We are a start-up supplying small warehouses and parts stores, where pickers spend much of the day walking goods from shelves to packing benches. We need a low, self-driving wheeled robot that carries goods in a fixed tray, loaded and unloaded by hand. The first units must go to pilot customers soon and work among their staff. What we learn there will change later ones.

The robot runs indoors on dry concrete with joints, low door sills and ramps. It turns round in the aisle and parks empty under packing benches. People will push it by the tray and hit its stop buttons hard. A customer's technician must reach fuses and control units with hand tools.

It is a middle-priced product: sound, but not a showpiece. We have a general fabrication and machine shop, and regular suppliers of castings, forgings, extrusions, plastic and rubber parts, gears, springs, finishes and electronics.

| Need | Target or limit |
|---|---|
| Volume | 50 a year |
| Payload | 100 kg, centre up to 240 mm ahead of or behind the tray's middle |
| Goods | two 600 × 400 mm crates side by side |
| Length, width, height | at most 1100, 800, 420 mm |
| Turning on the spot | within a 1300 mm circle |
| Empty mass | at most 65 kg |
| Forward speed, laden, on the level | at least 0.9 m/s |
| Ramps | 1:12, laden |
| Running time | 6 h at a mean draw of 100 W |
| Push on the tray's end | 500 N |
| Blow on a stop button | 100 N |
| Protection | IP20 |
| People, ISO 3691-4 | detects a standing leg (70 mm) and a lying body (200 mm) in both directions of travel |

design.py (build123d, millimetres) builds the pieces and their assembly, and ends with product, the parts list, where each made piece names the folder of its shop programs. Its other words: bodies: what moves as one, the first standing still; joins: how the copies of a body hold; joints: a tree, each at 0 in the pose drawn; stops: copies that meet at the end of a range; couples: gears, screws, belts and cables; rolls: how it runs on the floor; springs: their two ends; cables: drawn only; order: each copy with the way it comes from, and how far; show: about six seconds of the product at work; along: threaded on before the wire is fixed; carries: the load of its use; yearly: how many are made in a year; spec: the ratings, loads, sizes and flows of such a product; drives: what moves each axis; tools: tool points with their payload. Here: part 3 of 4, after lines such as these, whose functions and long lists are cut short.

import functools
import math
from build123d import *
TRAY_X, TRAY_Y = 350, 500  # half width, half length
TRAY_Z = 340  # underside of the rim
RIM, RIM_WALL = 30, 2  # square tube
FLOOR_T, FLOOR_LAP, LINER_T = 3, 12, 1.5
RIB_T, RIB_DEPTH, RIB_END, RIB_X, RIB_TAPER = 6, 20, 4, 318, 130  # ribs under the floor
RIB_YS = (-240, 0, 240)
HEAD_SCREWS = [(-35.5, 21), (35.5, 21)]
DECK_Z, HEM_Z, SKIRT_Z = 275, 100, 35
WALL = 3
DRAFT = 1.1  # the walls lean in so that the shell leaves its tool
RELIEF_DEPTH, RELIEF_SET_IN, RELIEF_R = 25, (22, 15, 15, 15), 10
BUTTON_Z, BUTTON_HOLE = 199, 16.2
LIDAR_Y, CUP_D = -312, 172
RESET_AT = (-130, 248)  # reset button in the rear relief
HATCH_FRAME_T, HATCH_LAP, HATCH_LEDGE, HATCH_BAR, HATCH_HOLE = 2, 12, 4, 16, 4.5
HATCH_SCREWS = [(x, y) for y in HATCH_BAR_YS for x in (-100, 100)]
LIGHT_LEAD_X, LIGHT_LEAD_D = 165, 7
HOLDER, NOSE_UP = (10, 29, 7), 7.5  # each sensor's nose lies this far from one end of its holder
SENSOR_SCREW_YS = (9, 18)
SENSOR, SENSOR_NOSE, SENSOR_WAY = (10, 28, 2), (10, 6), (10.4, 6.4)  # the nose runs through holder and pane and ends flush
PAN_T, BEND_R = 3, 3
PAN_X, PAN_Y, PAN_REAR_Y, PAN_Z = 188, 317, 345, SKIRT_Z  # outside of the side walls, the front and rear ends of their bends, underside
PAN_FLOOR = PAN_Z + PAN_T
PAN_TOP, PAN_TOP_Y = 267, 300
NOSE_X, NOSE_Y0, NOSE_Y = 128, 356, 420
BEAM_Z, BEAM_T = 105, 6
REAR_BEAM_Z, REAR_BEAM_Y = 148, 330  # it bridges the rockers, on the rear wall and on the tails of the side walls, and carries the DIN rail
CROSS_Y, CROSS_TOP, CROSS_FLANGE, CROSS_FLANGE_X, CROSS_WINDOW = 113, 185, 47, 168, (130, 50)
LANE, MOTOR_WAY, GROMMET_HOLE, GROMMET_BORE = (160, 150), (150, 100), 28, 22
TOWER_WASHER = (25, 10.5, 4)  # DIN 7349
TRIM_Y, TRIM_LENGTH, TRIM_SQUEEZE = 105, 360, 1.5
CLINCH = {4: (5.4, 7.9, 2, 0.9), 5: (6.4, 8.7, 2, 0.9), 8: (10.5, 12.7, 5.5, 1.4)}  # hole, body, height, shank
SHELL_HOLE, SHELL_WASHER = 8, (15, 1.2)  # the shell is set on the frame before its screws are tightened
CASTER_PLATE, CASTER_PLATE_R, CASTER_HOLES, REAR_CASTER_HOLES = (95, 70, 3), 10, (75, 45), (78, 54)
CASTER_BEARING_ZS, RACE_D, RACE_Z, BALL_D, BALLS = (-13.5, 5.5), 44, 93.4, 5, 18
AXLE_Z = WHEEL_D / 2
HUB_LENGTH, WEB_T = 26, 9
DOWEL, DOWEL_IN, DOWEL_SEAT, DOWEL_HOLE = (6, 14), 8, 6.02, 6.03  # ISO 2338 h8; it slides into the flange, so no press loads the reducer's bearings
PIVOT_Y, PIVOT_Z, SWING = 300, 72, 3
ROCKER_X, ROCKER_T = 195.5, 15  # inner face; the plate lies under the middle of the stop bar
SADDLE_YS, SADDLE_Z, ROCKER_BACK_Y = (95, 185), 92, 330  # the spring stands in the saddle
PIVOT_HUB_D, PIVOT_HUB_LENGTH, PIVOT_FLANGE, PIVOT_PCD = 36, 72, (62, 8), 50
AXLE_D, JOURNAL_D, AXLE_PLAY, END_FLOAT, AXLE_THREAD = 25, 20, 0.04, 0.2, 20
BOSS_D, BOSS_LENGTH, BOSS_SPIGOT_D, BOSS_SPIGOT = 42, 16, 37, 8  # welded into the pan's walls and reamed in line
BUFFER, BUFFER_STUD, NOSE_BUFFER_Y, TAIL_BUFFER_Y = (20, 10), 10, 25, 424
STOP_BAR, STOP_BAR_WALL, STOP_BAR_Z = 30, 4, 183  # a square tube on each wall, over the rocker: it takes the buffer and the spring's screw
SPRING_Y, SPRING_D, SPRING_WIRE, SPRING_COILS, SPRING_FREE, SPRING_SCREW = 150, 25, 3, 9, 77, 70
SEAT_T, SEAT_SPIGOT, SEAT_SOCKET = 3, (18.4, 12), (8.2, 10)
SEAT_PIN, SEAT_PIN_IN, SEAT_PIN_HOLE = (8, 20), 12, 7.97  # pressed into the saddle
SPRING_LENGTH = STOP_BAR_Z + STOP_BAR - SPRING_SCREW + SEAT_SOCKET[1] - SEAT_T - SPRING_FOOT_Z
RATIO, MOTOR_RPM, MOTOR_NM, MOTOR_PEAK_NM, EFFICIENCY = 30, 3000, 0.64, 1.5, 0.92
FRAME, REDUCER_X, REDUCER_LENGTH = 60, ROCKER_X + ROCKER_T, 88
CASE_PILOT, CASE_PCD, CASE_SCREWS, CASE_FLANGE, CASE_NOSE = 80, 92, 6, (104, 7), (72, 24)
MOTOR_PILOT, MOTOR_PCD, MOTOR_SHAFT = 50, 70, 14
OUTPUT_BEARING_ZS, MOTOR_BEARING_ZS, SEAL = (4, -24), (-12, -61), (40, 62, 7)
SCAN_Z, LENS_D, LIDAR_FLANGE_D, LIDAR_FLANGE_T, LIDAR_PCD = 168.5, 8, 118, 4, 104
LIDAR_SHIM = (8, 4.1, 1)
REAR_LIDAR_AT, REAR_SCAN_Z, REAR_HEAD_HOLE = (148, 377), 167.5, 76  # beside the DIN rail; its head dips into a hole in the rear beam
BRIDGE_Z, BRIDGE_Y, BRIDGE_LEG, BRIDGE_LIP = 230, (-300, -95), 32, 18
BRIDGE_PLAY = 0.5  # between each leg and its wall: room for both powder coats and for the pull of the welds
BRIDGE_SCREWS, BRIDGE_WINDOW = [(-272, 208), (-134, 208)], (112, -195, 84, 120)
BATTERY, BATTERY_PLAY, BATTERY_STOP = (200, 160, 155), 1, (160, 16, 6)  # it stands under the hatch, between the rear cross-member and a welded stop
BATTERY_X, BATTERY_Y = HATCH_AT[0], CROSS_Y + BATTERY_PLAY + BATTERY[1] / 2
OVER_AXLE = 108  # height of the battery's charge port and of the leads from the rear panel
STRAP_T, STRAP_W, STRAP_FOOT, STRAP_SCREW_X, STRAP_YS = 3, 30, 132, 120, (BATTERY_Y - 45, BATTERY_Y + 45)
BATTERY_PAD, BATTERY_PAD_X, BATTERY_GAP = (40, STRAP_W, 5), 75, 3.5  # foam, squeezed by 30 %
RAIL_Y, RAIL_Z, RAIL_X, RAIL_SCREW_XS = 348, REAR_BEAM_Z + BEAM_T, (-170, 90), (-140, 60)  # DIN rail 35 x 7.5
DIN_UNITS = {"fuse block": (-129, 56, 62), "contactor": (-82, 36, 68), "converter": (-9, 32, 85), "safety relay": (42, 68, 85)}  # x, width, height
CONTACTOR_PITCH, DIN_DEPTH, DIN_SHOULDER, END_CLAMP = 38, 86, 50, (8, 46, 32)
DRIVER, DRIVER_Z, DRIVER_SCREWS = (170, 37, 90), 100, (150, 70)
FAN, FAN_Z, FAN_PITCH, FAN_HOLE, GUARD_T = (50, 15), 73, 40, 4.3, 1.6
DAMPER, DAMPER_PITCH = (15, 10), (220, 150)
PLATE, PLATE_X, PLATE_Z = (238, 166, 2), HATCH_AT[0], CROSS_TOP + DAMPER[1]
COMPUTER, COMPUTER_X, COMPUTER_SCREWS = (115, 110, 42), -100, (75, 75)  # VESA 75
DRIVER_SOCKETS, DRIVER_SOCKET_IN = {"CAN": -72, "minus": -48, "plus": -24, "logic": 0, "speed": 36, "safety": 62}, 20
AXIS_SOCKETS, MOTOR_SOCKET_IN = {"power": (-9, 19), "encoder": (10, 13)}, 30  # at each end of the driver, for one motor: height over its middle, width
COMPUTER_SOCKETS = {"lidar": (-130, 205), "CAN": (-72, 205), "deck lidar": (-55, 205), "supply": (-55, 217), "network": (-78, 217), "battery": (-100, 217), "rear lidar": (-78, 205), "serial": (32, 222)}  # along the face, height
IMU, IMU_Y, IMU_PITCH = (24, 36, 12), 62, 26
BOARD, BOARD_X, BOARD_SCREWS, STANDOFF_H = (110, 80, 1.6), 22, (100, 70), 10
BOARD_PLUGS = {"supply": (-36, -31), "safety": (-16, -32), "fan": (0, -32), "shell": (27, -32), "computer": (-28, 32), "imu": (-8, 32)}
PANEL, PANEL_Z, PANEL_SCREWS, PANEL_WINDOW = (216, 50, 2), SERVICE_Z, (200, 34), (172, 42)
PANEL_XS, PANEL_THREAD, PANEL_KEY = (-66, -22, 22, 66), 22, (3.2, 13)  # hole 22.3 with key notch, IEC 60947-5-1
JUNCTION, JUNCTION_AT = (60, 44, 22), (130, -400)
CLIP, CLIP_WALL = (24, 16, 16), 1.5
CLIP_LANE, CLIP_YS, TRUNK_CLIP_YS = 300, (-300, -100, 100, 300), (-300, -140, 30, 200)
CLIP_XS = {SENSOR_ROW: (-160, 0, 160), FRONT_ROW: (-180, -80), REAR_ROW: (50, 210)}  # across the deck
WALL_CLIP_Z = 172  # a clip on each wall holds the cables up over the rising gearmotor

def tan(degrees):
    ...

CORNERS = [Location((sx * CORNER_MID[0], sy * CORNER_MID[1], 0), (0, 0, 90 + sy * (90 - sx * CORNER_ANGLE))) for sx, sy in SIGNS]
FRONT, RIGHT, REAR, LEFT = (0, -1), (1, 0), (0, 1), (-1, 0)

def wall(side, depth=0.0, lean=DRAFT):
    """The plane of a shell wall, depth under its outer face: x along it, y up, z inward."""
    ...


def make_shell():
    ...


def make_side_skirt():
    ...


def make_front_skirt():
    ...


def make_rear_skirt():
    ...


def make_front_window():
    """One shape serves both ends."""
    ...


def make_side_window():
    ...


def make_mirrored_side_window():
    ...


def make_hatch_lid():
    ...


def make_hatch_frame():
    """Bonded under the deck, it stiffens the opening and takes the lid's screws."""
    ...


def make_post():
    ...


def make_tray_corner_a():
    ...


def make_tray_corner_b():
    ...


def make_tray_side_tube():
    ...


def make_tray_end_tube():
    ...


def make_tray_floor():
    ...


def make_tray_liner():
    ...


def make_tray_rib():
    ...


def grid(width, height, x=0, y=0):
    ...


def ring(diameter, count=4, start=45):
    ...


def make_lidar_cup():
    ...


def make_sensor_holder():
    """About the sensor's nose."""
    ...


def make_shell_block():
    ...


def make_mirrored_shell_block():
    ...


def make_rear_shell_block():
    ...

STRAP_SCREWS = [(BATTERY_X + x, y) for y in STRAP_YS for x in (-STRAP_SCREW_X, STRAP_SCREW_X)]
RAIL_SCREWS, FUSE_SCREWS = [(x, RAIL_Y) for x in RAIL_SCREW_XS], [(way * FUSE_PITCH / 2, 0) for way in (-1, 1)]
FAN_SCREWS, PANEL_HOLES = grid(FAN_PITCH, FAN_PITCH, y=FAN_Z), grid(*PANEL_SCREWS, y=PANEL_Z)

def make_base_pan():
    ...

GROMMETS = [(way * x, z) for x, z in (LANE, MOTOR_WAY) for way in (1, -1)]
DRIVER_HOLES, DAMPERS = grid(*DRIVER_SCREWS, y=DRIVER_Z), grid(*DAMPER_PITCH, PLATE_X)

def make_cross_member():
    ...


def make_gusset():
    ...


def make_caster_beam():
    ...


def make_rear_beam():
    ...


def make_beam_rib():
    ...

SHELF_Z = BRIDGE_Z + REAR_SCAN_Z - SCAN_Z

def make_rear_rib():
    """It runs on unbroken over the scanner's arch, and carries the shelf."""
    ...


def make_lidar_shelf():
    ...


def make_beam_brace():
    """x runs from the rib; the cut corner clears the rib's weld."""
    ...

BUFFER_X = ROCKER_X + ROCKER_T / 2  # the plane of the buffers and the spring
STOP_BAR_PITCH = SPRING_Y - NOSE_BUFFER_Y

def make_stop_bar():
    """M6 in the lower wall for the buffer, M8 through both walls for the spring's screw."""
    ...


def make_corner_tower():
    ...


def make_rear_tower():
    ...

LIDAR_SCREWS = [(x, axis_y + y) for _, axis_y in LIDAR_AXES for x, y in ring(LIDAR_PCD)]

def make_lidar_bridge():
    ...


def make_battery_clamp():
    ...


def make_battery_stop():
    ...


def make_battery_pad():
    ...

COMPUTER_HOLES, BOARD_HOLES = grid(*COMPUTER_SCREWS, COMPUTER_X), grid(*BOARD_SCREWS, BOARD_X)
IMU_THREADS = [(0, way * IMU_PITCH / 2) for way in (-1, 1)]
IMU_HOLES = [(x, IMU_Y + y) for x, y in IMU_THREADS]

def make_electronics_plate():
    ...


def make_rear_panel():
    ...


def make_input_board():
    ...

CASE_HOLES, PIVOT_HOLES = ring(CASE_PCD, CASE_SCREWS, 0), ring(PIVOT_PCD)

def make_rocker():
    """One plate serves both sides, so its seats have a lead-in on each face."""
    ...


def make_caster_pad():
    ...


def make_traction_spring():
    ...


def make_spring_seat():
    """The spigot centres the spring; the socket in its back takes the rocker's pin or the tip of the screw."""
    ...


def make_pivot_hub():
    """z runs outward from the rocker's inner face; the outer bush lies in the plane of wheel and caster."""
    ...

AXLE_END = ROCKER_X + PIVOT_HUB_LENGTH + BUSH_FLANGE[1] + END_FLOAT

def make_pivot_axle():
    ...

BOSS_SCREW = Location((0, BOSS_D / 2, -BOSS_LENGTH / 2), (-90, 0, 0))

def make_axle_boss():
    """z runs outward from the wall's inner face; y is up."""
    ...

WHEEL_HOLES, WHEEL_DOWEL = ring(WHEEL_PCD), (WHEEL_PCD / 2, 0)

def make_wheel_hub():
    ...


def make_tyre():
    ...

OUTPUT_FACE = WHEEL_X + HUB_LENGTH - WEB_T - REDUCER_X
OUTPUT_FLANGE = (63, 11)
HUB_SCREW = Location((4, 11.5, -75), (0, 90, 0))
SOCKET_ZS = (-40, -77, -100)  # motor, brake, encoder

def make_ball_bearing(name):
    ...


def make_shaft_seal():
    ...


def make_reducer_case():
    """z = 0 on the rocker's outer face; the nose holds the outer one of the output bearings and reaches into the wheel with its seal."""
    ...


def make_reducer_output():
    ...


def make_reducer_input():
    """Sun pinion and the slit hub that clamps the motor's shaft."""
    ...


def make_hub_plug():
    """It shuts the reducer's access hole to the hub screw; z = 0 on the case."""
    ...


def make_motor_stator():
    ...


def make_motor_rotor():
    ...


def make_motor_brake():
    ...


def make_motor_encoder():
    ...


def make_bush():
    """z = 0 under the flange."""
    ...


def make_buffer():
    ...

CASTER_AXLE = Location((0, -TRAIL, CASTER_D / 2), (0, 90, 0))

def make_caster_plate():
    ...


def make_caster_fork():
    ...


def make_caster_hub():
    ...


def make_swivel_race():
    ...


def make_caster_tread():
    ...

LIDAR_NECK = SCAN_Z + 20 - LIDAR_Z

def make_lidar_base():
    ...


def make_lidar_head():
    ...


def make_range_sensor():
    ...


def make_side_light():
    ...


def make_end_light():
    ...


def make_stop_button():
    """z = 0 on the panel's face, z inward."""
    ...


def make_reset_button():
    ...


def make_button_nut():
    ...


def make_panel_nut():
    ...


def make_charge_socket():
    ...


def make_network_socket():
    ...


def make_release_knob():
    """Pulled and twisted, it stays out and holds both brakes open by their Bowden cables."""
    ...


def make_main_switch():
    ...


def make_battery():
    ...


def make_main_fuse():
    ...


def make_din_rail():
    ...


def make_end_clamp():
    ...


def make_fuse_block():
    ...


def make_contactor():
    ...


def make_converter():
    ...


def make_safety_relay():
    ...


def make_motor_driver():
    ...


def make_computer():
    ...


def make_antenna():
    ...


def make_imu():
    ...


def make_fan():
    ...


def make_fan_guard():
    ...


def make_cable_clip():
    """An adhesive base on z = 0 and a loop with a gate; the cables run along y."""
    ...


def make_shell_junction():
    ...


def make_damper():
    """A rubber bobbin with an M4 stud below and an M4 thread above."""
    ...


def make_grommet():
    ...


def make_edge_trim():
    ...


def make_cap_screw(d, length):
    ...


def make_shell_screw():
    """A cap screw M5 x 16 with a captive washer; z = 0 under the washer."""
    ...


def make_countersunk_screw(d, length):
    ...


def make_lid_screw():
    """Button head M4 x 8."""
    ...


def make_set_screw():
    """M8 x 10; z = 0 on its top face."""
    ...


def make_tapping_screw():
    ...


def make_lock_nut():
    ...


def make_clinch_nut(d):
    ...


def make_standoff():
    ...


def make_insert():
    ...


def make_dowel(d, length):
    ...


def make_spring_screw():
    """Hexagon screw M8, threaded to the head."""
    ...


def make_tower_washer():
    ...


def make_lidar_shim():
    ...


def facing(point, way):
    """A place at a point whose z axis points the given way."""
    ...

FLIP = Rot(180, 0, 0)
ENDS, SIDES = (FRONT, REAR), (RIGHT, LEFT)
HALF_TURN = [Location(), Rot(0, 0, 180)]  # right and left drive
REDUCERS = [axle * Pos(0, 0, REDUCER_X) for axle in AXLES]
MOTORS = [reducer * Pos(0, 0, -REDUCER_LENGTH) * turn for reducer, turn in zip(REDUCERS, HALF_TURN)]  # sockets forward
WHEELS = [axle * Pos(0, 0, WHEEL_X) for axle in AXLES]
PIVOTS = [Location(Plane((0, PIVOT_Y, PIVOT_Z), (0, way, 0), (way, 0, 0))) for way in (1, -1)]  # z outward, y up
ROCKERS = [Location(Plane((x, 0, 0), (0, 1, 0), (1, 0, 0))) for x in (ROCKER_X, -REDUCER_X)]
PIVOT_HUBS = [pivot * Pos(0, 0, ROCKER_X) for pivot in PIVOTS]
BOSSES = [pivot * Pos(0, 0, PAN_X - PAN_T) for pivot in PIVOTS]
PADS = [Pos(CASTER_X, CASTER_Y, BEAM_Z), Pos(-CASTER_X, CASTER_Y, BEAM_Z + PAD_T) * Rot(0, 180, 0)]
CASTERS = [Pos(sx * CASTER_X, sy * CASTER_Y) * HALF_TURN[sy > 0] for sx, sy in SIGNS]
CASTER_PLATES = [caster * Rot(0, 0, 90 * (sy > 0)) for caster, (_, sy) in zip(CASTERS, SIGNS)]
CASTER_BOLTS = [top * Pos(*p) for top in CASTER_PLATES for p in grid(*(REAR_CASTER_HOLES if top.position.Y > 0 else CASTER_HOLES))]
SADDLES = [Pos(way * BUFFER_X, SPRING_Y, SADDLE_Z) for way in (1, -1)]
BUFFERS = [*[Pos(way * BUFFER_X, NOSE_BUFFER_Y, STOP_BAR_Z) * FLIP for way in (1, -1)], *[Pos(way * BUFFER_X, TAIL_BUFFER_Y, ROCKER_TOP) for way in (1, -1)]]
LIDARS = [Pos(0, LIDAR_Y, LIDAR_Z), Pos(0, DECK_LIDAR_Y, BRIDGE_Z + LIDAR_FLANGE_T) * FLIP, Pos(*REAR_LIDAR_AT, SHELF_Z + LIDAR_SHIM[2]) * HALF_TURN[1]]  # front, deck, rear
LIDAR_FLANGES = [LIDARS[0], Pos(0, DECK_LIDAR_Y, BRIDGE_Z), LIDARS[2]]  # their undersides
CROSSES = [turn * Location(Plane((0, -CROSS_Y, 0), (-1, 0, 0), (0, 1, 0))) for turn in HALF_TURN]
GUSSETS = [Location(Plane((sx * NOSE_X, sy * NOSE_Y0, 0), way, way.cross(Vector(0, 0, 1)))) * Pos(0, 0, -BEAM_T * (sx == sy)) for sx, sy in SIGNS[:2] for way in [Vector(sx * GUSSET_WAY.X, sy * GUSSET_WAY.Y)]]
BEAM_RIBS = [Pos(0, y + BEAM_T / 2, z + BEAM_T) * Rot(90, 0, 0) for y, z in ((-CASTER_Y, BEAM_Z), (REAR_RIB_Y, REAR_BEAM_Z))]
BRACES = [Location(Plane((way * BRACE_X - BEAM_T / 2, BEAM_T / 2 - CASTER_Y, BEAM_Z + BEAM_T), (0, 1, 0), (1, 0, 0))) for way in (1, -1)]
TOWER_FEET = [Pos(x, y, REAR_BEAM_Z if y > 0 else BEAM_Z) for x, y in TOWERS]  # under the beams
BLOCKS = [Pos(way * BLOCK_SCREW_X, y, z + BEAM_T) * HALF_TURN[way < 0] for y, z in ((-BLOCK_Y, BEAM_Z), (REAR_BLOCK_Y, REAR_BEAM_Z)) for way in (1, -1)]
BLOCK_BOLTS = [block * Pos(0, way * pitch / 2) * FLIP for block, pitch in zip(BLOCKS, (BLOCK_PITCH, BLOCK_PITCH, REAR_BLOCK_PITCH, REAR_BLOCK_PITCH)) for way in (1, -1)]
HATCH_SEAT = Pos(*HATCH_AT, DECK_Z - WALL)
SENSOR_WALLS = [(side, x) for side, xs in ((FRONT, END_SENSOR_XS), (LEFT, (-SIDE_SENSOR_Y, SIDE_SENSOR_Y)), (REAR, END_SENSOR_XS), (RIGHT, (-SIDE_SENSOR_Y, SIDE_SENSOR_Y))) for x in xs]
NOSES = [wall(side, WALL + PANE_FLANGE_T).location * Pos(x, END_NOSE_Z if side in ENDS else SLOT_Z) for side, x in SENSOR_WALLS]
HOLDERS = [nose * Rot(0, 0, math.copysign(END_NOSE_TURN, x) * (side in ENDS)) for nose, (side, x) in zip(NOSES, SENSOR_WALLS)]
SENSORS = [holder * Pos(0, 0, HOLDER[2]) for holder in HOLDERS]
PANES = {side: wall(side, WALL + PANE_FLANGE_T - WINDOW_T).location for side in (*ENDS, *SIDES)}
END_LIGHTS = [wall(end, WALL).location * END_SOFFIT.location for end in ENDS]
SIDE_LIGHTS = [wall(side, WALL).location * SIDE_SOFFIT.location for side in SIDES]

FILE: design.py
BUTTONS = [*[wall(end).location * Pos(0, BUTTON_Z) for end in ENDS], wall(REAR, RELIEF_DEPTH).location * Pos(*RESET_AT) * Pos(0, RELIEF_DEPTH * tan(DRAFT))]  # stop, stop, reset
PANEL_AT = Location(Plane((0, NOSE_Y + PANEL[2], PANEL_Z), (1, 0, 0), (0, -1, 0)))
PANEL_UNITS = [PANEL_AT * Pos(x, 0) for x in PANEL_XS]
DIN_AT = {name: Pos(x, RAIL_Y, RAIL_Z) for name, (x, _, _) in DIN_UNITS.items()}
PLATE_TOP, BOARD_Z = PLATE_Z + PLATE[2], PLATE_Z + STANDOFF_H
FAN_AT = Location(Plane((0, PAN_T - NOSE_Y, FAN_Z), (1, 0, 0), (0, 1, 0)))
END_CLAMP_XS = [x + way * (width + END_CLAMP[0]) / 2 for way, (x, width, _) in ((-1, DIN_UNITS["fuse block"]), (1, DIN_UNITS["safety relay"]))]
STRAPS = [Pos(BATTERY_X, y, PAN_FLOOR + BATTERY[2] + BATTERY_GAP) for y in STRAP_YS]
FUSE_AT = STRAPS[1] * Pos(0, 0, STRAP_T)
WALL_CLIPS = [turn * Pos(PAN_X - PAN_T, 0, WALL_CLIP_Z) * Rot(0, -90, 0) for turn in HALF_TURN]
DECK_CLIPS = [*[Pos(way * CLIP_LANE, y, DECK_Z - WALL) * FLIP for way in (1, -1) for y in CLIP_YS],
              *[Pos(x, y, DECK_Z - WALL) * Rot(0, 0, 90) * FLIP for y, xs in CLIP_XS.items() for x in xs],
              *[Pos(JUNCTION_AT[0], y, DECK_Z - WALL) * FLIP for y in TRUNK_CLIP_YS]]
ANTENNA_AT = (COMPUTER_X - 40, COMPUTER[1] / 2, PLATE_TOP + 26)
BRIDGE_BOLTS = [(way, y, z) for way in (1, -1) for y, z in BRIDGE_SCREWS]

if __name__ == "__main__":
    make_cap_screw, make_clinch_nut = functools.cache(make_cap_screw), functools.cache(make_clinch_nut)

    def at(places, piece):
        return [place * piece for place in places]

    assembly = Compound(children=[
        # frame
        Pos(0, 0, PAN_Z) * make_base_pan(),  # Base pan-1
        *at(CROSSES, make_cross_member()),  # Cross-member
        *at(GUSSETS, make_gusset()),  # Gusset
        Pos(BATTERY_X, BATTERY_Y + (BATTERY[1] + BATTERY_STOP[1]) / 2 + BATTERY_PLAY, PAN_FLOOR) * make_battery_stop(),  # Battery stop-1
        *at([Pos(way * BUFFER_X, SPRING_Y - STOP_BAR_PITCH / 2, STOP_BAR_Z + STOP_BAR / 2) * Rot(0, 0, 90) for way in (1, -1)], make_stop_bar()),  # Stop bar
        *at(BOSSES, make_axle_boss()),  # Axle boss
        Pos(0, 0, BEAM_Z) * HALF_TURN[1] * make_caster_beam(),  # Caster beam-1
        Pos(0, 0, REAR_BEAM_Z) * make_rear_beam(),  # Rear beam-1
        BEAM_RIBS[0] * make_beam_rib(),  # Beam rib-1
        BEAM_RIBS[1] * make_rear_rib(),  # Rear rib-1
        Pos(*REAR_LIDAR_AT, SHELF_Z - BEAM_T) * make_lidar_shelf(),  # Lidar shelf-1
        *at(BRACES, make_beam_brace()),  # Beam brace
        *at([foot * Pos(0, 0, BEAM_T) for foot in TOWER_FEET[:2]], make_corner_tower()),  # Corner tower
        *at([foot * Pos(0, 0, BEAM_T) for foot in TOWER_FEET[2:]], make_rear_tower()),  # Rear tower
        *at([Pos(x, y, PAN_Z) * FLIP for x, y in STRAP_SCREWS], make_clinch_nut(5)),  # Clamp nut
        *at([facing((x, NOSE_Y - PAN_T, z), (0, -1, 0)) for x, z in PANEL_HOLES], make_clinch_nut(4)),  # Panel clinch nut
        *at([Pos(x, y, CROSS_TOP - PAN_T) * FLIP for x, y in DAMPERS], make_clinch_nut(4)),  # Damper nut
        *at([*[CROSSES[0] * Pos(*p) for p in GROMMETS], *[CROSSES[1] * Pos(*p) for p in GROMMETS[:3]]], make_grommet()),  # Grommet
        *at([Pos(way * (PAN_X - PAN_T / 2), TRIM_Y, PAN_TOP) for way in (1, -1)], make_edge_trim()),  # Edge trim
        # casters
        *at(CASTER_PLATES, make_caster_plate()),  # Caster plate
        *at(CASTERS, make_caster_fork()),  # Caster fork
        *at([caster * CASTER_AXLE for caster in CASTERS], make_caster_hub()),  # Caster hub
        *at([caster * CASTER_AXLE for caster in CASTERS], make_caster_tread()),  # Caster tread
        *at([caster * CASTER_AXLE * Pos(0, 0, z) for caster in CASTERS for z in CASTER_BEARING_ZS], make_ball_bearing("6000")),  # Caster bearing
        *at([caster * Pos(0, 0, RACE_Z) for caster in CASTERS], make_swivel_race()),  # Swivel race
        *at([bolt * Pos(0, 0, BEAM_Z - CASTER_PLATE[2]) * FLIP for bolt in CASTER_BOLTS], make_cap_screw(8, 16)),  # Caster screw
        *at([bolt * Pos(0, 0, BEAM_Z + BEAM_T) for bolt in CASTER_BOLTS[:8]], make_clinch_nut(8)),  # Caster nut
        # rockers
        PIVOTS[0] * make_pivot_axle(),  # Pivot axle-1
        *at([boss * BOSS_SCREW * Pos(0, 0, 10 - (BOSS_D - AXLE_D + AXLE_PLAY) / 2) for boss in BOSSES], make_set_screw()),  # Axle set screw
        *at(ROCKERS, make_rocker()),  # Rocker
        *at(PADS, make_caster_pad()),  # Caster pad
        *at(PIVOT_HUBS, make_pivot_hub()),  # Pivot hub
        *at([hub * Pos(x, y, ROCKER_T + PIVOT_FLANGE[1]) for hub in PIVOT_HUBS for x, y in PIVOT_HOLES], make_cap_screw(5, 20)),  # Pivot hub screw
        *at([hub * place for hub in PIVOT_HUBS for place in (FLIP, Pos(0, 0, PIVOT_HUB_LENGTH))], make_bush()),  # Bush
        *at([pivot * Pos(0, 0, AXLE_END) for pivot in PIVOTS], make_tower_washer()),  # Axle washer
        *at([pivot * Pos(0, 0, AXLE_END + TOWER_WASHER[2]) for pivot in PIVOTS], make_cap_screw(10, 20)),  # Axle screw
        *at(BUFFERS, make_buffer()),  # Buffer
        *at([saddle * Pos(0, 0, -SEAT_PIN_IN) for saddle in SADDLES], make_dowel(*SEAT_PIN)),  # Seat pin
        *at([saddle * place for saddle in SADDLES for place in (Location(), Pos(0, 0, SPRING_LENGTH + 2 * SEAT_T) * FLIP)], make_spring_seat()),  # Spring seat
        *at([saddle * Pos(0, 0, SEAT_T) for saddle in SADDLES], make_traction_spring()),  # Traction spring
        *at([saddle * Pos(0, 0, STOP_BAR_Z + STOP_BAR - SADDLE_Z) for saddle in SADDLES], make_spring_screw()),  # Spring screw
        # drives
        *at(REDUCERS, make_reducer_case()),  # Reducer case
        *at(REDUCERS, make_reducer_output()),  # Reducer output
        *at(REDUCERS, make_reducer_input()),  # Reducer input
        *at([reducer * Pos(0, 0, z) for reducer in REDUCERS for z in OUTPUT_BEARING_ZS], make_ball_bearing("61908")),  # Output bearing
        *at([reducer * Pos(0, 0, CASE_NOSE[1] - SEAL[2]) for reducer in REDUCERS], make_shaft_seal()),  # Shaft seal
        *at([reducer * HUB_SCREW for reducer in REDUCERS], make_cap_screw(4, 12)),  # Hub screw
        *at([reducer * HUB_SCREW * Pos(0, 0, FRAME / 2 - HUB_SCREW.position.X) for reducer in REDUCERS], make_hub_plug()),  # Hub plug
        *at([reducer * Pos(x, y, CASE_FLANGE[1]) for reducer in REDUCERS for x, y in CASE_HOLES], make_cap_screw(5, 20)),  # Reducer screw
        *at(MOTORS, make_motor_stator()),  # Motor stator
        *at(MOTORS, make_motor_rotor()),  # Motor rotor
        *at([motor * Pos(0, 0, MOTOR_BEARING_ZS[0]) for motor in MOTORS], make_ball_bearing("6002")),  # Motor front bearing

        *at([motor * Pos(0, 0, MOTOR_BEARING_ZS[1]) for motor in MOTORS], make_ball_bearing("6000")),  # Motor rear bearing
        *at(MOTORS, make_motor_brake()),  # Motor brake
        *at(MOTORS, make_motor_encoder()),  # Motor encoder
        *at([motor * Pos(x, y, -8) * FLIP for motor in MOTORS for x, y in ring(MOTOR_PCD)], make_cap_screw(5, 16)),  # Motor screw
        *at([reducer * Pos(*WHEEL_DOWEL, OUTPUT_FACE - DOWEL_IN) for reducer in REDUCERS], make_dowel(*DOWEL)),  # Dowel
        *at(WHEELS, make_wheel_hub()),  # Wheel hub
        *at(WHEELS, make_tyre()),  # Tyre
        *at([wheel * Pos(x, y, HUB_LENGTH) for wheel in WHEELS for x, y in WHEEL_HOLES], make_cap_screw(6, 16)),  # Wheel screw
        # supply
        Pos(BATTERY_X, BATTERY_Y, PAN_FLOOR) * make_battery(),  # Battery-1
        *at(STRAPS, make_battery_clamp()),  # Battery clamp
        *at([strap * Pos(way * BATTERY_PAD_X, 0, -BATTERY_PAD[2]) for strap in STRAPS for way in (1, -1)], make_battery_pad()),  # Battery pad
        *at([Pos(x, y, PAN_FLOOR + STRAP_T) for x, y in STRAP_SCREWS], make_cap_screw(5, 8)),  # Clamp screw
        FUSE_AT * make_main_fuse(),  # Main fuse-1
        *at([FUSE_AT * Pos(x, y, 4) for x, y in FUSE_SCREWS], make_cap_screw(4, 8)),  # Fuse screw
        Pos(0, RAIL_Y, RAIL_Z) * make_din_rail(),  # DIN rail-1
        *at([Pos(x, y, RAIL_Z + 1) for x, y in RAIL_SCREWS], make_cap_screw(4, 8)),  # Rail screw
        DIN_AT["fuse block"] * make_fuse_block(),  # Fuse block-1
        *at([DIN_AT["contactor"] * Pos(x, 0) for x in (0, CONTACTOR_PITCH)], make_contactor()),  # Contactor
        DIN_AT["converter"] * make_converter(),  # Converter-1
        DIN_AT["safety relay"] * make_safety_relay(),  # Safety relay-1
        *at([Pos(x, RAIL_Y, RAIL_Z) for x in END_CLAMP_XS], make_end_clamp()),  # End clamp
        Location(Plane((0, -CROSS_Y, DRIVER_Z), (1, 0, 0), (0, -1, 0))) * make_motor_driver(),  # Motor driver-1
        *at([facing((x, PAN_T - CROSS_Y, z), (0, 1, 0)) for x, z in DRIVER_HOLES], make_cap_screw(4, 10)),  # Driver screw
        FAN_AT * make_fan(),  # Fan-1
        FAN_AT * Pos(0, 0, FAN[1]) * make_fan_guard(),  # Fan guard-1
        *at([facing((x, -NOSE_Y, z), (0, -1, 0)) for x, z in FAN_SCREWS], make_cap_screw(4, 25)),  # Fan screw
        *at([FAN_AT * Pos(x, y, FAN[1] + GUARD_T) for x, y in grid(FAN_PITCH, FAN_PITCH)], make_lock_nut()),  # Fan nut
        PANEL_AT * make_rear_panel(),  # Rear panel-1
        PANEL_UNITS[0] * make_main_switch(),  # Main switch-1
        PANEL_UNITS[1] * make_charge_socket(),  # Charge socket-1
        PANEL_UNITS[2] * make_network_socket(),  # Network socket-1
        PANEL_UNITS[3] * make_release_knob(),  # Brake release knob-1
        *at([PANEL_UNITS[0] * FLIP, *[unit * Pos(0, 0, PANEL[2]) for unit in PANEL_UNITS[1:]]], make_panel_nut()),  # Panel nut
        *at([facing((x, NOSE_Y + PANEL[2], z), (0, 1, 0)) for x, z in PANEL_HOLES], make_cap_screw(4, 8)),  # Panel screw
        # control
        *at([Pos(x, y, CROSS_TOP) for x, y in DAMPERS], make_damper()),  # Damper
        Pos(0, 0, PLATE_Z) * make_electronics_plate(),  # Electronics plate-1
        *at([Pos(x, y, PLATE_TOP) for x, y in DAMPERS], make_cap_screw(4, 6)),  # Damper screw
        Pos(COMPUTER_X, 0, PLATE_TOP) * make_computer(),  # Computer-1
        facing(ANTENNA_AT, (0, 1, 0)) * make_antenna(),  # Antenna-1
        Pos(0, IMU_Y, PLATE_TOP) * make_imu(),  # Inertial sensor-1
        *at([Pos(x, y, PLATE_Z) * FLIP for x, y in COMPUTER_HOLES + IMU_HOLES], make_cap_screw(4, 8)),  # Unit screw
        *at([Pos(x, y, PLATE_Z) for x, y in BOARD_HOLES], make_standoff()),  # Standoff
        Pos(BOARD_X, 0, BOARD_Z) * make_input_board(),  # Input board-1
        *at([Pos(x, y, BOARD_Z + BOARD[2]) for x, y in BOARD_HOLES], make_cap_screw(3, 8)),  # Board screw
        Pos(0, 0, BRIDGE_Z - PAN_T) * make_lidar_bridge(),  # Lidar bridge-1
        *at([facing((way * (PAN_X - 2 * PAN_T - BRIDGE_PLAY), y, z), (-way, 0, 0)) for way, y, z in BRIDGE_BOLTS], make_clinch_nut(4)),  # Bridge nut
        *at([facing((way * PAN_X, y, z), (way, 0, 0)) for way, y, z in BRIDGE_BOLTS], make_cap_screw(4, 10)),  # Bridge screw
        *at(LIDARS, make_lidar_base()),  # Lidar base
        *at(LIDARS, make_lidar_head()),  # Lidar head
        *at([Pos(x, y, BRIDGE_Z - PAN_T) * FLIP for x, y in LIDAR_SCREWS], make_clinch_nut(4)),  # Lidar nut
        *at([seat * Pos(x, y, -LIDAR_SHIM[2]) for seat in LIDAR_FLANGES[::2] for x, y in ring(LIDAR_PCD)], make_lidar_shim()),  # Lidar shim
        *at([seat * Pos(x, y, LIDAR_FLANGE_T) for seat in LIDAR_FLANGES for x, y in ring(LIDAR_PCD)], make_cap_screw(4, 12)),  # Lidar screw
        # shell
        Location() * make_shell(),  # Shell-1
        *at([wall(side, WALL).location for side in SIDES], make_side_skirt()),  # Side skirt
        wall(FRONT, WALL).location * make_front_skirt(),  # Front skirt-1
        wall(REAR, WALL).location * make_rear_skirt(),  # Rear skirt-1
        PANES[FRONT] * make_front_window(),  # Front window-1
        PANES[REAR] * make_front_window(),  # End window-1
        *at([PANES[side] for side in SIDES], make_side_window()),  # Side window
        *at([PANES[side] for side in SIDES], make_mirrored_side_window()),  # Mirrored side window
        HATCH_SEAT * Pos(0, 0, -HATCH_FRAME_T) * make_hatch_frame(),  # Hatch frame-1
        *at([HATCH_SEAT * Pos(x, y, -HATCH_FRAME_T) * FLIP for x, y in HATCH_SCREWS], make_clinch_nut(4)),  # Hatch nut
        HATCH_SEAT * make_hatch_lid(),  # Hatch lid-1
        *at([HATCH_SEAT * Pos(x, y, WALL) for x, y in HATCH_SCREWS], make_lid_screw()),  # Hatch screw
        Pos(0, LIDAR_Y, DECK_Z) * make_lidar_cup(),  # Lidar cup-1
        *at(HOLDERS, make_sensor_holder()),  # Sensor holder
        *at(SENSORS, make_range_sensor()),  # Range sensor
        *at([sensor * Pos(0, y, SENSOR[2]) for sensor in SENSORS for y in SENSOR_SCREW_YS], make_tapping_screw()),  # Sensor screw
        *at(END_LIGHTS, make_end_light()),  # End light
        *at(SIDE_LIGHTS, make_side_light()),  # Side light
        *at(BUTTONS[:2], make_stop_button()),  # Stop button
        BUTTONS[2] * make_reset_button(),  # Reset button-1
        *at([button * Pos(0, 0, WALL) for button in BUTTONS], make_button_nut()),  # Button nut
        Pos(*JUNCTION_AT, DECK_Z - WALL) * make_shell_junction(),  # Shell junction-1
        *at(DECK_CLIPS + WALL_CLIPS, make_cable_clip()),  # Cable clip
        BLOCKS[0] * make_shell_block(),  # Shell block-1
        BLOCKS[1] * make_mirrored_shell_block(),  # Mirrored shell block-1
        *at(BLOCKS[2:], make_rear_shell_block()),  # Rear shell block
        *at(BLOCK_BOLTS, make_insert()),  # Insert
        *at([bolt * Pos(0, 0, BEAM_T) for bolt in BLOCK_BOLTS], make_shell_screw()),  # Shell screw
        # tray
        *at(CORNERS, make_post()),  # Post
        *at([corner * Pos(x, y, TRAY_Z) * FLIP for corner in CORNERS for x, y in HEAD_SCREWS], make_countersunk_screw(6, 20)),  # Head screw
        *at([foot * FLIP for foot in TOWER_FEET], make_tower_washer()),  # Tower washer
        *at([foot * FLIP * Pos(0, 0, TOWER_WASHER[2]) for foot in TOWER_FEET[:2]], make_cap_screw(10, 200)),  # Tower bolt
        *at([foot * FLIP * Pos(0, 0, TOWER_WASHER[2]) for foot in TOWER_FEET[2:]], make_cap_screw(10, 160)),  # Rear tower bolt
        *at([CORNERS[k] * Pos(0, 0, TRAY_Z) for k in (0, 3)], make_tray_corner_a()),  # Tray corner A
        *at([CORNERS[k] * Pos(0, 0, TRAY_Z) for k in (1, 2)], make_tray_corner_b()),  # Tray corner B
        *at([turn * Pos(0, RIM / 2 - TRAY_Y, TRAY_Z + RIM / 2) for turn in HALF_TURN], make_tray_end_tube()),  # Tray end tube
        *at([turn * Rot(0, 0, 90) * Pos(0, RIM / 2 - TRAY_X, TRAY_Z + RIM / 2) for turn in HALF_TURN], make_tray_side_tube()),  # Tray side tube
        Pos(0, 0, TRAY_Z - FLOOR_T) * make_tray_floor(),  # Tray floor-1
        *at([Pos(0, y + RIB_T / 2, TRAY_Z - FLOOR_T) * Rot(90, 0, 0) for y in RIB_YS], make_tray_rib()),  # Tray rib
        Pos(0, 0, TRAY_Z) * make_tray_liner(),  # Tray liner-1
    ])


# ---------------------------------------------------------------- product
def copies(name, *numbers):
    """Names of copies: copies("Post", 4) is the first four, copies("Post", 3, 4) the third to the fourth."""
    first, last = (1, *numbers)[-2:]
    return [f"{name}-{n}" for n in range(first, last + 1)]


def made(name, material, finish, **words):
    return {name: {"folder": name.lower().replace(" ", "_").replace("-", "_"), "material": material, "finish": finish, **words}}


def unit(name, sold_as, finish, grams, material="ABS", threads=(), **words):
    return {name: {"bought": sold_as, "finish": finish, "material": material, "grams": grams, **({"threads": list(threads)} if threads else {}), **words}}


def thread(d, pitch, x, y, z0, z1, male=False):
    return {"male": male, "d": d, "pitch": pitch, "from": [x, y, z0], "to": [x, y, z1]}


def point(place, x=0, y=0, z=0):
    return tuple(round(v, 3) for v in (place * Pos(x, y, z)).position)


def put(names, way, travel):
    return {"put": [names] if isinstance(names, str) else names, "from": [round(v, 5) for v in way], "travel": travel}


def lead_in(names, *moves):
    return {"put": [names] if isinstance(names, str) else names, "path": [[round(v, 4) for v in move] for move in moves]}


def pairs(firsts, seconds, how):
    seconds = [seconds] * len(firsts) if isinstance(seconds, str) else seconds
    return [[a, b, how] for a, b in zip(firsts, seconds)]


def each(names, times):
    return [name for name in names for _ in range(times)]


def lead(d, colour, *corners, bend=3.3, rides=None, riding_bends=1):
    """A cable along straights between corners, bent at a little over three diameters; its first end and bends may ride on another body."""
    corners, through = [Vector(*c) for c in corners], []
    ways = [(b - a).normalized() for a, b in zip(corners, corners[1:])]
    stops = [(corners[0], ways[0])]
    for corner, before, after in zip(corners[1:], ways, ways[1:]):
        reach = bend * d * tan(before.get_angle(after) / 2)
        stops += [(corner - before * reach, before), (corner + after * reach, after)]
    for k, (place, way) in enumerate([*stops, (corners[-1], ways[-1])]):
        if not through or (place - Vector(*through[-1][1])).length > 1:
            through.append([rides if rides and k <= 2 * riding_bends else "frame", [round(v, 2) for v in place], [round(v, 4) for v in way]])
    return {"d": d, "finish": f"{colour} rubber", "through": through}


def arch(d, colour, a, b, z):
    """A cable that rises from one terminal, crosses at height z and drops to another."""
    return lead(d, colour, a, (*a[:2], z), (*b[:2], z), b)


def din(x, y):
    return (x, RAIL_Y + y, RAIL_Z + DIN_SHOULDER)


def plug(name):
    return (BOARD_X + BOARD_PLUGS[name][0], BOARD_PLUGS[name][1], BOARD_Z + BOARD[2])


def driver(name, z=DRIVER_Z + DRIVER[2] / 2):
    return (DRIVER_SOCKETS[name], -CROSS_Y - DRIVER_SOCKET_IN, z)


def computer(name, y):
    """Two points on the straight way into a socket of the computer, from y."""
    x, z = COMPUTER_SOCKETS[name]
    return (x, y, z), (x, math.copysign(COMPUTER[1] / 2, y), z)


# Leads that run back to the DIN rail: side, place in the bundle (outward, up), terminal, and y and z of the corner over the lane
HARNESS = {"minus": (-1, -3.3, 3, din(-142, -27), 278, 228), "plus": (-1, 3.3, 3, din(-44, -37), 288, 252), "logic": (-1, 0, -3.5, din(-152, -27), 294, 222),
           "right brake": (1, -8, 2.1, din(69, -37), 296, 222), "deck lidar": (1, -2.8, 3.3, din(57, -37), 296, 232), "safety": (1, 3.5, 3, din(45, -37), 296, 242),
           "left brake": (1, -8, -2.1, din(69, -27), 306, 222), "speed": (1, -2.8, -3, din(57, -27), 306, 232), "lidar": (1, 3.5, -3.3, din(45, -27), 306, 242)}


def in_lane(name, y, lane=LANE):
    side, out, up = HARNESS[name][:3]
    return (side * (lane[0] + out), y, lane[1] + up)


def to_rail(name):
    """Along a wall, past the battery, up and over into a terminal."""
    terminal, y, z = HARNESS[name][3:]
    foot = in_lane(name, y)
    return [foot, (foot[0], y, z), (*terminal[:2], z), terminal]


def from_front_bay(name, y):
    """From y through both cross-members and the clip between them to the rail."""
    clip = (PAN_X - PAN_T - CLIP[2] / 2, WALL_CLIP_Z)
    return [in_lane(name, y), in_lane(name, -100), in_lane(name, -35, clip), in_lane(name, 35, clip), in_lane(name, 100), *to_rail(name)]


def driver_lead(d, colour, name, y):
    """From a socket on top of the driver forward to y, and back to the rail."""
    return lead(d, colour, driver(name), driver(name, 172), (DRIVER_SOCKETS[name], y, 172), *from_front_bay(name, y))


def motor_lead(k, socket_z, name, d, colour, lane_y, bow):
    """From a socket on a rocker's motor across the drive bay in a slack bow, through the far grommet to that end of the driver."""
    start, far = point(MOTORS[k], -FRAME / 2 - 8, 0, socket_z), (-1, 1)[k]
    x, y, z = far * MOTOR_WAY[0], -CROSS_Y - MOTOR_SOCKET_IN, DRIVER_Z + AXIS_SOCKETS[name][0]
    corners = [start, (start[0], lane_y, AXLE_Z), ((start[0] + x) / 2, lane_y, AXLE_Z + bow), (x, lane_y, MOTOR_WAY[1]), (x, y, z), (far * DRIVER[0] / 2, y, z)]
    return lead(d, colour, *corners, rides=f"{SIDE_NAMES[k]} rocker")


def motor_leads(k):
    """Power and encoder of one motor end side by side: the right motor's at the driver's left end, the left motor's at its right end."""
    brake, name, y, z = point(MOTORS[k], -FRAME / 2 - 8, 0, SOCKET_ZS[1]), f"{SIDE_NAMES[k]} brake", (50, 58)[k], 170
    over_motor = [brake, (brake[0], -54, AXLE_Z), (brake[0], -54, z), (brake[0], y, z)]
    return [motor_lead(k, SOCKET_ZS[0], "power", 8, "orange", -89, (22, -22)[k]), motor_lead(k, SOCKET_ZS[2], "encoder", 5, "green", -66, (28, -28)[k]),
            lead(4, "black", *over_motor, in_lane(name, y), *to_rail(name), rides=f"{SIDE_NAMES[k]} rocker", riding_bends=2)]


def bowden(k):
    """From a brake's hand release, through the rear cross-member's lower grommet and past the battery, to the release knob."""
    start, x, z = point(MOTORS[k], FRAME / 2 + 6, 0, SOCKET_ZS[1]), PANEL_XS[3] + (3, -3)[k], MOTOR_WAY[1] + (-3, 5)[k]
    corners = [start, (start[0], 72, AXLE_Z + 3 * k), (MOTOR_WAY[0], 72, z), (MOTOR_WAY[0], PIVOT_Y + 15, z + 5), (x, 360, PANEL_Z + 6 * k), (x, SOCKET_BACK, PANEL_Z + 6 * k)]
    return lead(5, "black", *corners, bend=7, rides=f"{SIDE_NAMES[k]} rocker")


def from_panel(start, x, top, over=OVER_AXLE):
    """From the back of the rear panel forward over the pivot axle, and up behind the battery."""
    return [start, (start[0], 365, start[2]), (x, 325, over), (x, BEHIND_BATTERY, over), (x, BEHIND_BATTERY, top)]


def interlock(x, terminal):
    """From a contact on the rear panel to the safety relay."""
    return lead(3, "yellow", *from_panel((x, SOCKET_BACK, PANEL_Z - 7), terminal[0], 220, OVER_AXLE - 10), (*terminal[:2], 220), terminal)


def sensor_link(k):
    """The RS485 lead from one range sensor to the next; at the front and the sides it rises to the clips under the deck."""
    a, b = NOSES[k:k + 2]
    (side, _), (next_side, _) = SENSOR_WALLS[k:k + 2]
    reach = {on: 42 if side != next_side and on != REAR else 28 if on == FRONT else 16 for on in (side, next_side)}
    out, into = [point(a, 3, 0, SENSOR_BACK + z) for z in (0, reach[side])], [point(b, -3, 0, SENSOR_BACK + z) for z in (reach[next_side], 0)]
    in_clips = [(*p[:2], UNDER_DECK - 5.5) for p in (out[1], into[0])] if side == next_side != REAR else []
    over_rib = [(*p[:2], SHELF_Z - BEAM_T) for p in (out[1], into[0])] if side != next_side and REAR in (side, next_side) else []
    return lead(3, "grey", *out, *in_clips, *over_rib, *into)


def under_deck(*places):
    return [(x, y, UNDER_DECK) for x, y in places]


def light_lead(light, *route):
    return lead(4, "white", point(light, LIGHT_LEAD_X), *route)


UNDER_DECK = DECK_Z - WALL - 7  # where the cables lie in their clips
SENSOR_BACK = HOLDER[2] + SENSOR[2] + 4  # where a range sensor's leads leave it, behind the pane
SIDE_NAMES, LIDAR_NAMES = ("right", "left"), ("lidar", "deck lidar", "rear lidar")
CASTER_NAMES = ("front right", "front left", "rear right", "rear left")
X, Y, Z = Vector(1, 0, 0), Vector(0, 1, 0), Vector(0, 0, 1)
ALU, SHEET_ALU, BEARING_STEEL = "aluminium 6061-T6", "aluminium 5052-H32", "bearing steel 100Cr6"
GREY, BLACK, SMOKED = "#b9b9b5 paint", "#1c1c1c paint", "smoked dark grey clear plastic"  # the tint is clear to infrared
CASTER = "swivel caster 75 x 32, plate 95 x 70, double ball race, 90 kg"
REDUCER = "planetary wheel reducer 60 mm with output flange, two stages, 30:1, 40 N m, wheel load 2500 N, IP54"
MOTOR = "brushless servo motor 24 V 200 W 3000 rpm with 24 V spring brake 1.3 N m, Bowden hand release and safety encoder"
LIDAR = "safety laser scanner PL d, 275 degrees, with brushless scan motor, 24 V 6 W, two OSSD outputs, four input pairs for 16 sets of protective and warning fields, Ethernet"
COMPUTER_UNIT = "fanless computer 12 V 25 W with two CAN ports, serial, four Ethernet ports and wireless antenna"
HEAVY_WASHER = "heavy washer DIN 7349 10.5 x 25 x 4"
PANEL_MALE = [thread(PANEL_THREAD, 1, 0, 0, 0, 14, True)]

pieces = {
    **made("Shell", "ABS", GREY), **made("Side skirt", "ABS", GREY), **made("Front skirt", "ABS", GREY), **made("Rear skirt", "ABS", GREY),
    **made("Front window", "PC", SMOKED), **made("End window", "PC", SMOKED, folder="front_window"), **made("Side window", "PC", SMOKED), **made("Mirrored side window", "PC", SMOKED),
    **made("Hatch lid", "ABS", GREY), **made("Hatch frame", SHEET_ALU, "aluminium"), **made("Rear shell block", "PA12", "black plastic"),
    **made("Lidar cup", "PA12", "black plastic"), **made("Sensor holder", "PA12", "light grey plastic"), **made("Shell block", "PA12", "light grey plastic"),
    **made("Mirrored shell block", "PA12", "light grey plastic"),
    **made("Post", ALU, "#8e8e8c paint"), **made("Tray corner A", ALU, BLACK), **made("Tray corner B", ALU, BLACK),
    **made("Tray end tube", "aluminium 6063-T6", BLACK), **made("Tray side tube", "aluminium 6063-T6", BLACK),
    **made("Tray floor", SHEET_ALU, BLACK), **made("Tray rib", SHEET_ALU, BLACK), **made("Tray liner", "rubber NBR", "#3c3d40 rubber"),
    **made("Base pan", SHEET_ALU, BLACK), **made("Cross-member", SHEET_ALU, BLACK), **made("Gusset", SHEET_ALU, BLACK),
    **made("Caster beam", SHEET_ALU, BLACK), **made("Battery stop", SHEET_ALU, BLACK), **made("Corner tower", ALU, BLACK), **made("Lidar bridge", SHEET_ALU, BLACK),
    **made("Battery clamp", SHEET_ALU, "aluminium"), **made("Battery pad", "foam", "black rubber"),
    **made("Electronics plate", SHEET_ALU, "aluminium"), **made("Rear panel", SHEET_ALU, "aluminium"),
    **made("Rear beam", SHEET_ALU, BLACK), **made("Rear rib", SHEET_ALU, BLACK), **made("Lidar shelf", SHEET_ALU, BLACK), **made("Rear tower", ALU, BLACK),
    **made("Beam rib", SHEET_ALU, BLACK), **made("Beam brace", SHEET_ALU, BLACK), **made("Stop bar", "aluminium 6063-T6", BLACK), **made("Axle boss", ALU, BLACK),
    **made("Rocker", ALU, BLACK), **made("Caster pad", ALU, BLACK), **made("Pivot hub", ALU, "aluminium"), **made("Pivot axle", "steel C45", "blackened steel"),
    **made("Traction spring", "spring steel", "blackened steel"), **made("Spring seat", ALU, "aluminium"), **made("Wheel hub", ALU, "aluminium"),
    **made("Tyre", "rubber", "#d9b530 rubber"),
    **made("Input board", "FR4", "green plastic"),

    **unit("Caster plate", CASTER, "zinc steel", 210, "steel DC01"), **unit("Caster fork", CASTER, "#6f6f6d paint", 290, "steel DC01"),
    **unit("Caster hub", CASTER, "#55575a plastic", 50, "PA6"), **unit("Caster tread", CASTER, "#b5302f plastic", 70, "TPU"),
    **unit("Caster bearing", CASTER, "steel", 19, BEARING_STEEL), **unit("Swivel race", CASTER, "steel", 12, BEARING_STEEL),
    **unit("Output bearing", REDUCER, "steel", 112, BEARING_STEEL), **unit("Shaft seal", REDUCER, "black rubber", 15, "rubber NBR"),
    **unit("Motor front bearing", MOTOR, "steel", 30, BEARING_STEEL), **unit("Motor rear bearing", MOTOR, "steel", 19, BEARING_STEEL),
    **unit("Reducer case", REDUCER, "blackened steel", 1050, "steel C45", [thread(5, 0.8, x, y, -REDUCER_LENGTH, 12 - REDUCER_LENGTH) for x, y in ring(MOTOR_PCD)]),
    **unit("Reducer output", REDUCER, "steel", 650, "alloy steel 42CrMo4", [thread(6, 1, x, y, OUTPUT_FACE, OUTPUT_FACE - OUTPUT_FLANGE[1]) for x, y in WHEEL_HOLES]),
    **unit("Reducer input", REDUCER, "steel", 120, "alloy steel 42CrMo4", [{**thread(4, 0.7, 0, 0, 0, 0), "from": point(HUB_SCREW, z=-4.75), "to": point(HUB_SCREW, z=-16)}]),
    **unit("Motor stator", MOTOR, "black paint", 700, ALU), **unit("Motor rotor", MOTOR, "steel", 330, "steel C45"),
    **unit("Motor brake", MOTOR, "blackened steel", 380, "steel C45"), **unit("Motor encoder", MOTOR, "black plastic", 70),
    **unit("Bush", "wrapped flanged bush ISO 3547 20 x 23 x 21.5, PTFE-lined bronze", "bronze", 20, "phosphor bronze"),
    **unit("Buffer", "rubber buffer 20 x 10, M6 stud", "black rubber", 9, "rubber", [thread(6, 1, 0, 0, 0, -BUFFER_STUD, True)]),
    **unit("Tower washer", HEAVY_WASHER, "zinc steel", 13, "mild steel S235"), **unit("Axle washer", HEAVY_WASHER, "zinc steel", 13, "mild steel S235"),
    **unit("Caster nut", "self-clinching nut M8", "steel", 4, "steel C45", [thread(8, 1.25, 0, 0, -CLINCH[8][3], CLINCH[8][2])]),
    **unit("Shell screw", "socket cap screw M5 x 16 with captive washer 15, ISO 10644", "zinc steel", 6, "bolt steel 23MnB4", [thread(5, 0.8, 0, 0, 0, SHELL_WASHER[1] - 16, True)]),
    **unit("Hub plug", "rubber blanking plug for an 8 hole", "black rubber", 1, "rubber NBR"),
    **unit("End clamp", "snap-on DIN rail end clamp 8 wide", "grey plastic", 8, "PA6"), **unit("Cable clip", "self-adhesive cable clip 24 x 16", "white plastic", 2, "PA6"),
    **unit("Battery", "LiFePO4 battery 25.6 V 30 Ah with protection board (BMS 60 A, charge gauge on CAN), thermistor and a charge port fused at 20 A", "#24467a plastic", 7000),
    **unit("Main fuse", "MIDI fuse 40 A 58 V in covered holder", "black plastic", 60),
    **unit("DIN rail", "DIN rail TS 35 x 7.5", "zinc steel", 80, "galvanised steel DX51D"),
    **unit("Fuse block", "DIN fuse block 32 V with minus bar: 30 A, 5 A, 3 A, 3 A, 3 A", "#2b2d30 plastic", 180),
    **unit("Contactor", "DC contactor 63 A, coil 24 V (18 to 32 V), with mirror contact", "#3a3c40 plastic", 240),
    **unit("Converter", "DC-DC converter 24 V (18 to 36 V) to 12 V 60 W", "#30343a plastic", 220),
    **unit("Safety relay", "configurable two-channel safety relay PL d, 24 V (18 to 32 V), with speed and direction monitor for two axes, field-select and timed outputs, "
           "monitored reset, feedback loop, force-guided contacts 4 A and keyed plug-in terminals", "yellow plastic", 400),
    **unit("Motor driver", "dual servo driver 24 V, 2 x 15 A, 30 A peak, CAN, with two STO inputs, quick-stop input, both encoders' signals passed on, inrush limiter and a logic supply of its own", "black paint", 620, ALU, [thread(4, 0.7, x, y, 0, 9) for x, y in grid(*DRIVER_SCREWS)]),
    **unit("Computer", COMPUTER_UNIT, "#3a3d42 paint", 750, ALU, [thread(4, 0.7, x, y, 0, 9) for x, y in grid(*COMPUTER_SCREWS)]), **unit("Antenna", COMPUTER_UNIT, "black plastic", 8),
    **unit("Inertial sensor", "inertial sensor, six axes, 5 V, I2C", "orange paint", 25, ALU, [thread(4, 0.7, x, y, 0, 9) for x, y in IMU_THREADS]),
    **unit("Fan", "fan 50 x 15, 24 V 2 W", "black plastic", 30), **unit("Fan guard", "wire finger guard 50 x 50", "chrome", 8, "mild steel S235"),
    **unit("Lidar base", LIDAR, "#3a3a3c paint", 480, ALU), **unit("Lidar head", LIDAR, "black plastic", 120),
    **unit("Lidar shim", "pack of shim washers DIN 988 4 x 8, in steps of 0.1", "steel", 0.3, "steel DC01"),
    **unit("Range sensor", "time-of-flight range sensor 5 V 0.2 W, RS485, with light barrier and cover glass in its nose", "black plastic", 4),
    **unit("End light", "LED light bar 24 V 4 W, blue-white, channel 17 x 7 with opal diffuser", "#cfd2ff plastic", 45, ALU),
    **unit("Side light", "LED light bar 24 V 4 W, red, channel 17 x 7 with opal diffuser", "#ff5a55 plastic", 45, ALU),
    **unit("Stop button", "latching stop button 16 mm, two break contacts, 24 V 1 A", "#b80d0d plastic", 16, threads=[thread(16, 1, 0, 0, 0, 14, True)]),
    **unit("Reset button", "illuminated push button 16 mm, one make contact, 24 V 1 A", "blue plastic", 12, threads=[thread(16, 1, 0, 0, 0, 14, True)]),
    **unit("Button nut", "panel nut M16 x 1", "black plastic", 1, "PA6", [thread(16, 1, 0, 0, 0, 3)]),
    **unit("Main switch", "battery main switch 48 V 100 A, 22 mm neck", "red plastic", 70, threads=[thread(PANEL_THREAD, 1, 0, 0, 0, -7, True)]),
    **unit("Charge socket", "keyed charge socket 29.2 V 15 A with pilot contact, 22 mm", "black plastic", 25, threads=PANEL_MALE),
    **unit("Network socket", "RJ45 panel coupler, 22 mm", "black plastic", 18, threads=PANEL_MALE),
    **unit("Brake release knob", "twist-lock pull knob 22 mm for two Bowden cables, with a break contact 24 V 1 A", "black plastic", 60, threads=PANEL_MALE),
    **unit("Panel nut", "panel nut M22 x 1", "black plastic", 2, "PA6", [thread(PANEL_THREAD, 1, 0, 0, 0, 4)]),
    **unit("Shell junction", "self-adhesive distribution box with keyed 12-way plug, 24 V 4 A", "grey plastic", 50),
    **unit("Damper", "rubber bobbin mount 15 x 10, M4 stud and thread", "black rubber", 6, "rubber", [thread(4, 0.7, 0, 0, 0, -8, True), thread(4, 0.7, 0, 0, DAMPER[1], 4)]),
    **unit("Grommet", "open grommet 22 for a 28 hole", "black rubber", 3, "rubber"), **unit("Edge trim", "clip-on edge trim for 3 mm sheet", "black rubber", 60, "rubber EPDM"),
    # The screws of the drives, rockers, casters and towers go in with medium thread-locker
    # Each tower bolt is tightened to 30 N m and draws its post, tower and beam together.
    # For service the tray lifts off its posts after the eight head screws, and the hatch opens from above.
    **{name: {"bought": standard} for standard, names in {
        "ISO4762 M3x8": ["Board screw"], "ISO4762 M4x6": ["Damper screw"], "ISO4762 M4x8": ["Panel screw", "Unit screw", "Rail screw", "Fuse screw"],
        "ISO4762 M4x10": ["Driver screw", "Bridge screw"], "ISO4762 M4x12": ["Hub screw", "Lidar screw"], "ISO4762 M4x25": ["Fan screw"], "ISO4762 M5x8": ["Clamp screw"],
        "ISO4762 M5x16": ["Motor screw"], "ISO4762 M5x20": ["Reducer screw", "Pivot hub screw"], "ISO4762 M6x16": ["Wheel screw"], "ISO7380 M4x8": ["Hatch screw"],
        "ISO4762 M8x16": ["Caster screw"], "ISO4762 M10x20": ["Axle screw"], "ISO4762 M10x160": ["Rear tower bolt"], "ISO4762 M10x200": ["Tower bolt"], "ISO10642 M6x20": ["Head screw"],
        "TAPPING 2.2x6.5": ["Sensor screw"], "ISO10511 M4": ["Fan nut"], "ISO4026 M8x10": ["Axle set screw"],
        "CLINCH M4": ["Panel clinch nut", "Damper nut", "Bridge nut", "Lidar nut", "Hatch nut"], "CLINCH M5": ["Clamp nut"],
        "STANDOFF M3x10": ["Standoff"], "INSERT M5x8": ["Insert"], "ISO2338 6x14": ["Dowel"], "ISO2338 8x20": ["Seat pin"], "ISO4017 M8x70": ["Spring screw"]}.items() for name in names},
}

bodies, joints, drives, couples, stops, springs = {"frame": ["Base pan-1"]}, [], [], [], [], []
for n, side in enumerate(SIDE_NAMES, 1):
    axle = {"type": "hinge", "on": f"{side} rocker", "axis": [1, 0, 0]}
    bodies[f"{side} rocker"] = [*[f"{name}-{n}" for name in ("Rocker", "Caster pad", "Pivot hub", "Reducer case", "Shaft seal", "Hub plug", "Motor stator", "Motor front bearing", "Motor rear bearing", "Motor brake", "Motor encoder")],
                                *copies("Output bearing", 2 * n - 1, 2 * n), *copies("Bush", 2 * n - 1, 2 * n), *copies("Pivot hub screw", 4 * n - 3, 4 * n), *copies("Reducer screw", 6 * n - 5, 6 * n),
                                *copies("Motor screw", 4 * n - 3, 4 * n), f"Buffer-{n + 2}", f"Seat pin-{n}", f"Spring seat-{2 * n - 1}", f"Caster plate-{n + 2}", *copies("Caster screw", 4 * n + 5, 4 * n + 8)]
    bodies[f"{side} wheel"] = [*[f"{name}-{n}" for name in ("Wheel hub", "Tyre", "Reducer output", "Dowel")], *copies("Wheel screw", 4 * n - 3, 4 * n)]
    bodies[f"{side} rotor"] = [f"Motor rotor-{n}", f"Reducer input-{n}", f"Hub screw-{n}"]
    joints += [{"name": f"{side} rocker", "type": "hinge", "on": "frame", "moves": f"{side} rocker", "at": point(PIVOT_HUBS[n - 1], z=PIVOT_HUB_LENGTH / 2), "axis": [1, 0, 0], "range": [-SWING, SWING]},
               {"name": f"{side} wheel", "moves": f"{side} wheel", "at": point(WHEELS[n - 1]), **axle},
               {"name": f"{side} rotor", "moves": f"{side} rotor", "at": point(MOTORS[n - 1]), **axle}]
    drives.append({"joint": f"{side} wheel", "by": [f"Motor stator-{n}", f"Motor rotor-{n}"], "rated": math.floor(10 * MOTOR_NM * RATIO * EFFICIENCY) / 10, "peak": min(40, MOTOR_PEAK_NM * RATIO * EFFICIENCY), "speed": 6 * MOTOR_RPM / RATIO, "brake": True})
    couples.append({"follows": f"{side} rotor", "drive": f"{side} wheel", "ratio": RATIO, "between": [f"Reducer input-{n}", f"Reducer output-{n}"], "unit": True})
    stops += [{"joint": f"{side} rocker", "at": -SWING, "between": [f"Rocker-{n}", f"Buffer-{n}"]}, {"joint": f"{side} rocker", "at": SWING, "between": [f"Buffer-{n + 2}", "Rear beam-1"]}]
    springs.append({"copy": f"Traction spring-{n}", "from": [f"{side} rocker", point(SADDLES[n - 1], z=SEAT_T)], "to": ["frame", point(SADDLES[n - 1], z=SEAT_T + SPRING_LENGTH)]})
for n, (name, caster) in enumerate(zip(CASTER_NAMES, CASTERS), 1):
    bodies[f"{name} fork"], bodies[f"{name} caster"] = [f"Caster fork-{n}", f"Swivel race-{n}"], [f"Caster hub-{n}", f"Caster tread-{n}", *copies("Caster bearing", 2 * n - 1, 2 * n)]
    joints += [{"name": f"{name} swivel", "type": "hinge", "on": "frame" if n < 3 else f"{SIDE_NAMES[n - 3]} rocker", "moves": f"{name} fork", "at": point(caster, z=96), "axis": [0, 0, 1]},
               {"name": f"{name} caster", "type": "hinge", "on": f"{name} fork", "moves": f"{name} caster", "at": point(caster * CASTER_AXLE), "axis": [1, 0, 0]}]
for n, (name, lidar) in enumerate(zip(LIDAR_NAMES, LIDARS), 1):
    bodies[f"{name} head"] = [f"Lidar head-{n}"]
    joints.append({"name": name, "type": "hinge", "on": "frame", "moves": f"{name} head", "at": point(lidar, z=LIDAR_NECK), "axis": [0, 0, 1]})
    drives.append({"joint": name, "by": [f"Lidar base-{n}", f"Lidar head-{n}"], "rated": 0.02, "peak": 0.05, "speed": 3600})

TRAY_CORNERS = ["Tray corner A-1", "Tray corner B-1", "Tray corner B-2", "Tray corner A-2"]
TRAY_TUBES = [*copies("Tray end tube", 2), *copies("Tray side tube", 2)]
DIN_COPIES = ["Fuse block-1", "Contactor-1", "Contactor-2", "Converter-1", "Safety relay-1"]
END_CLAMPS, SHELL_BLOCKS = copies("End clamp", 2), ["Shell block-1", "Mirrored shell block-1", *copies("Rear shell block", 2)]
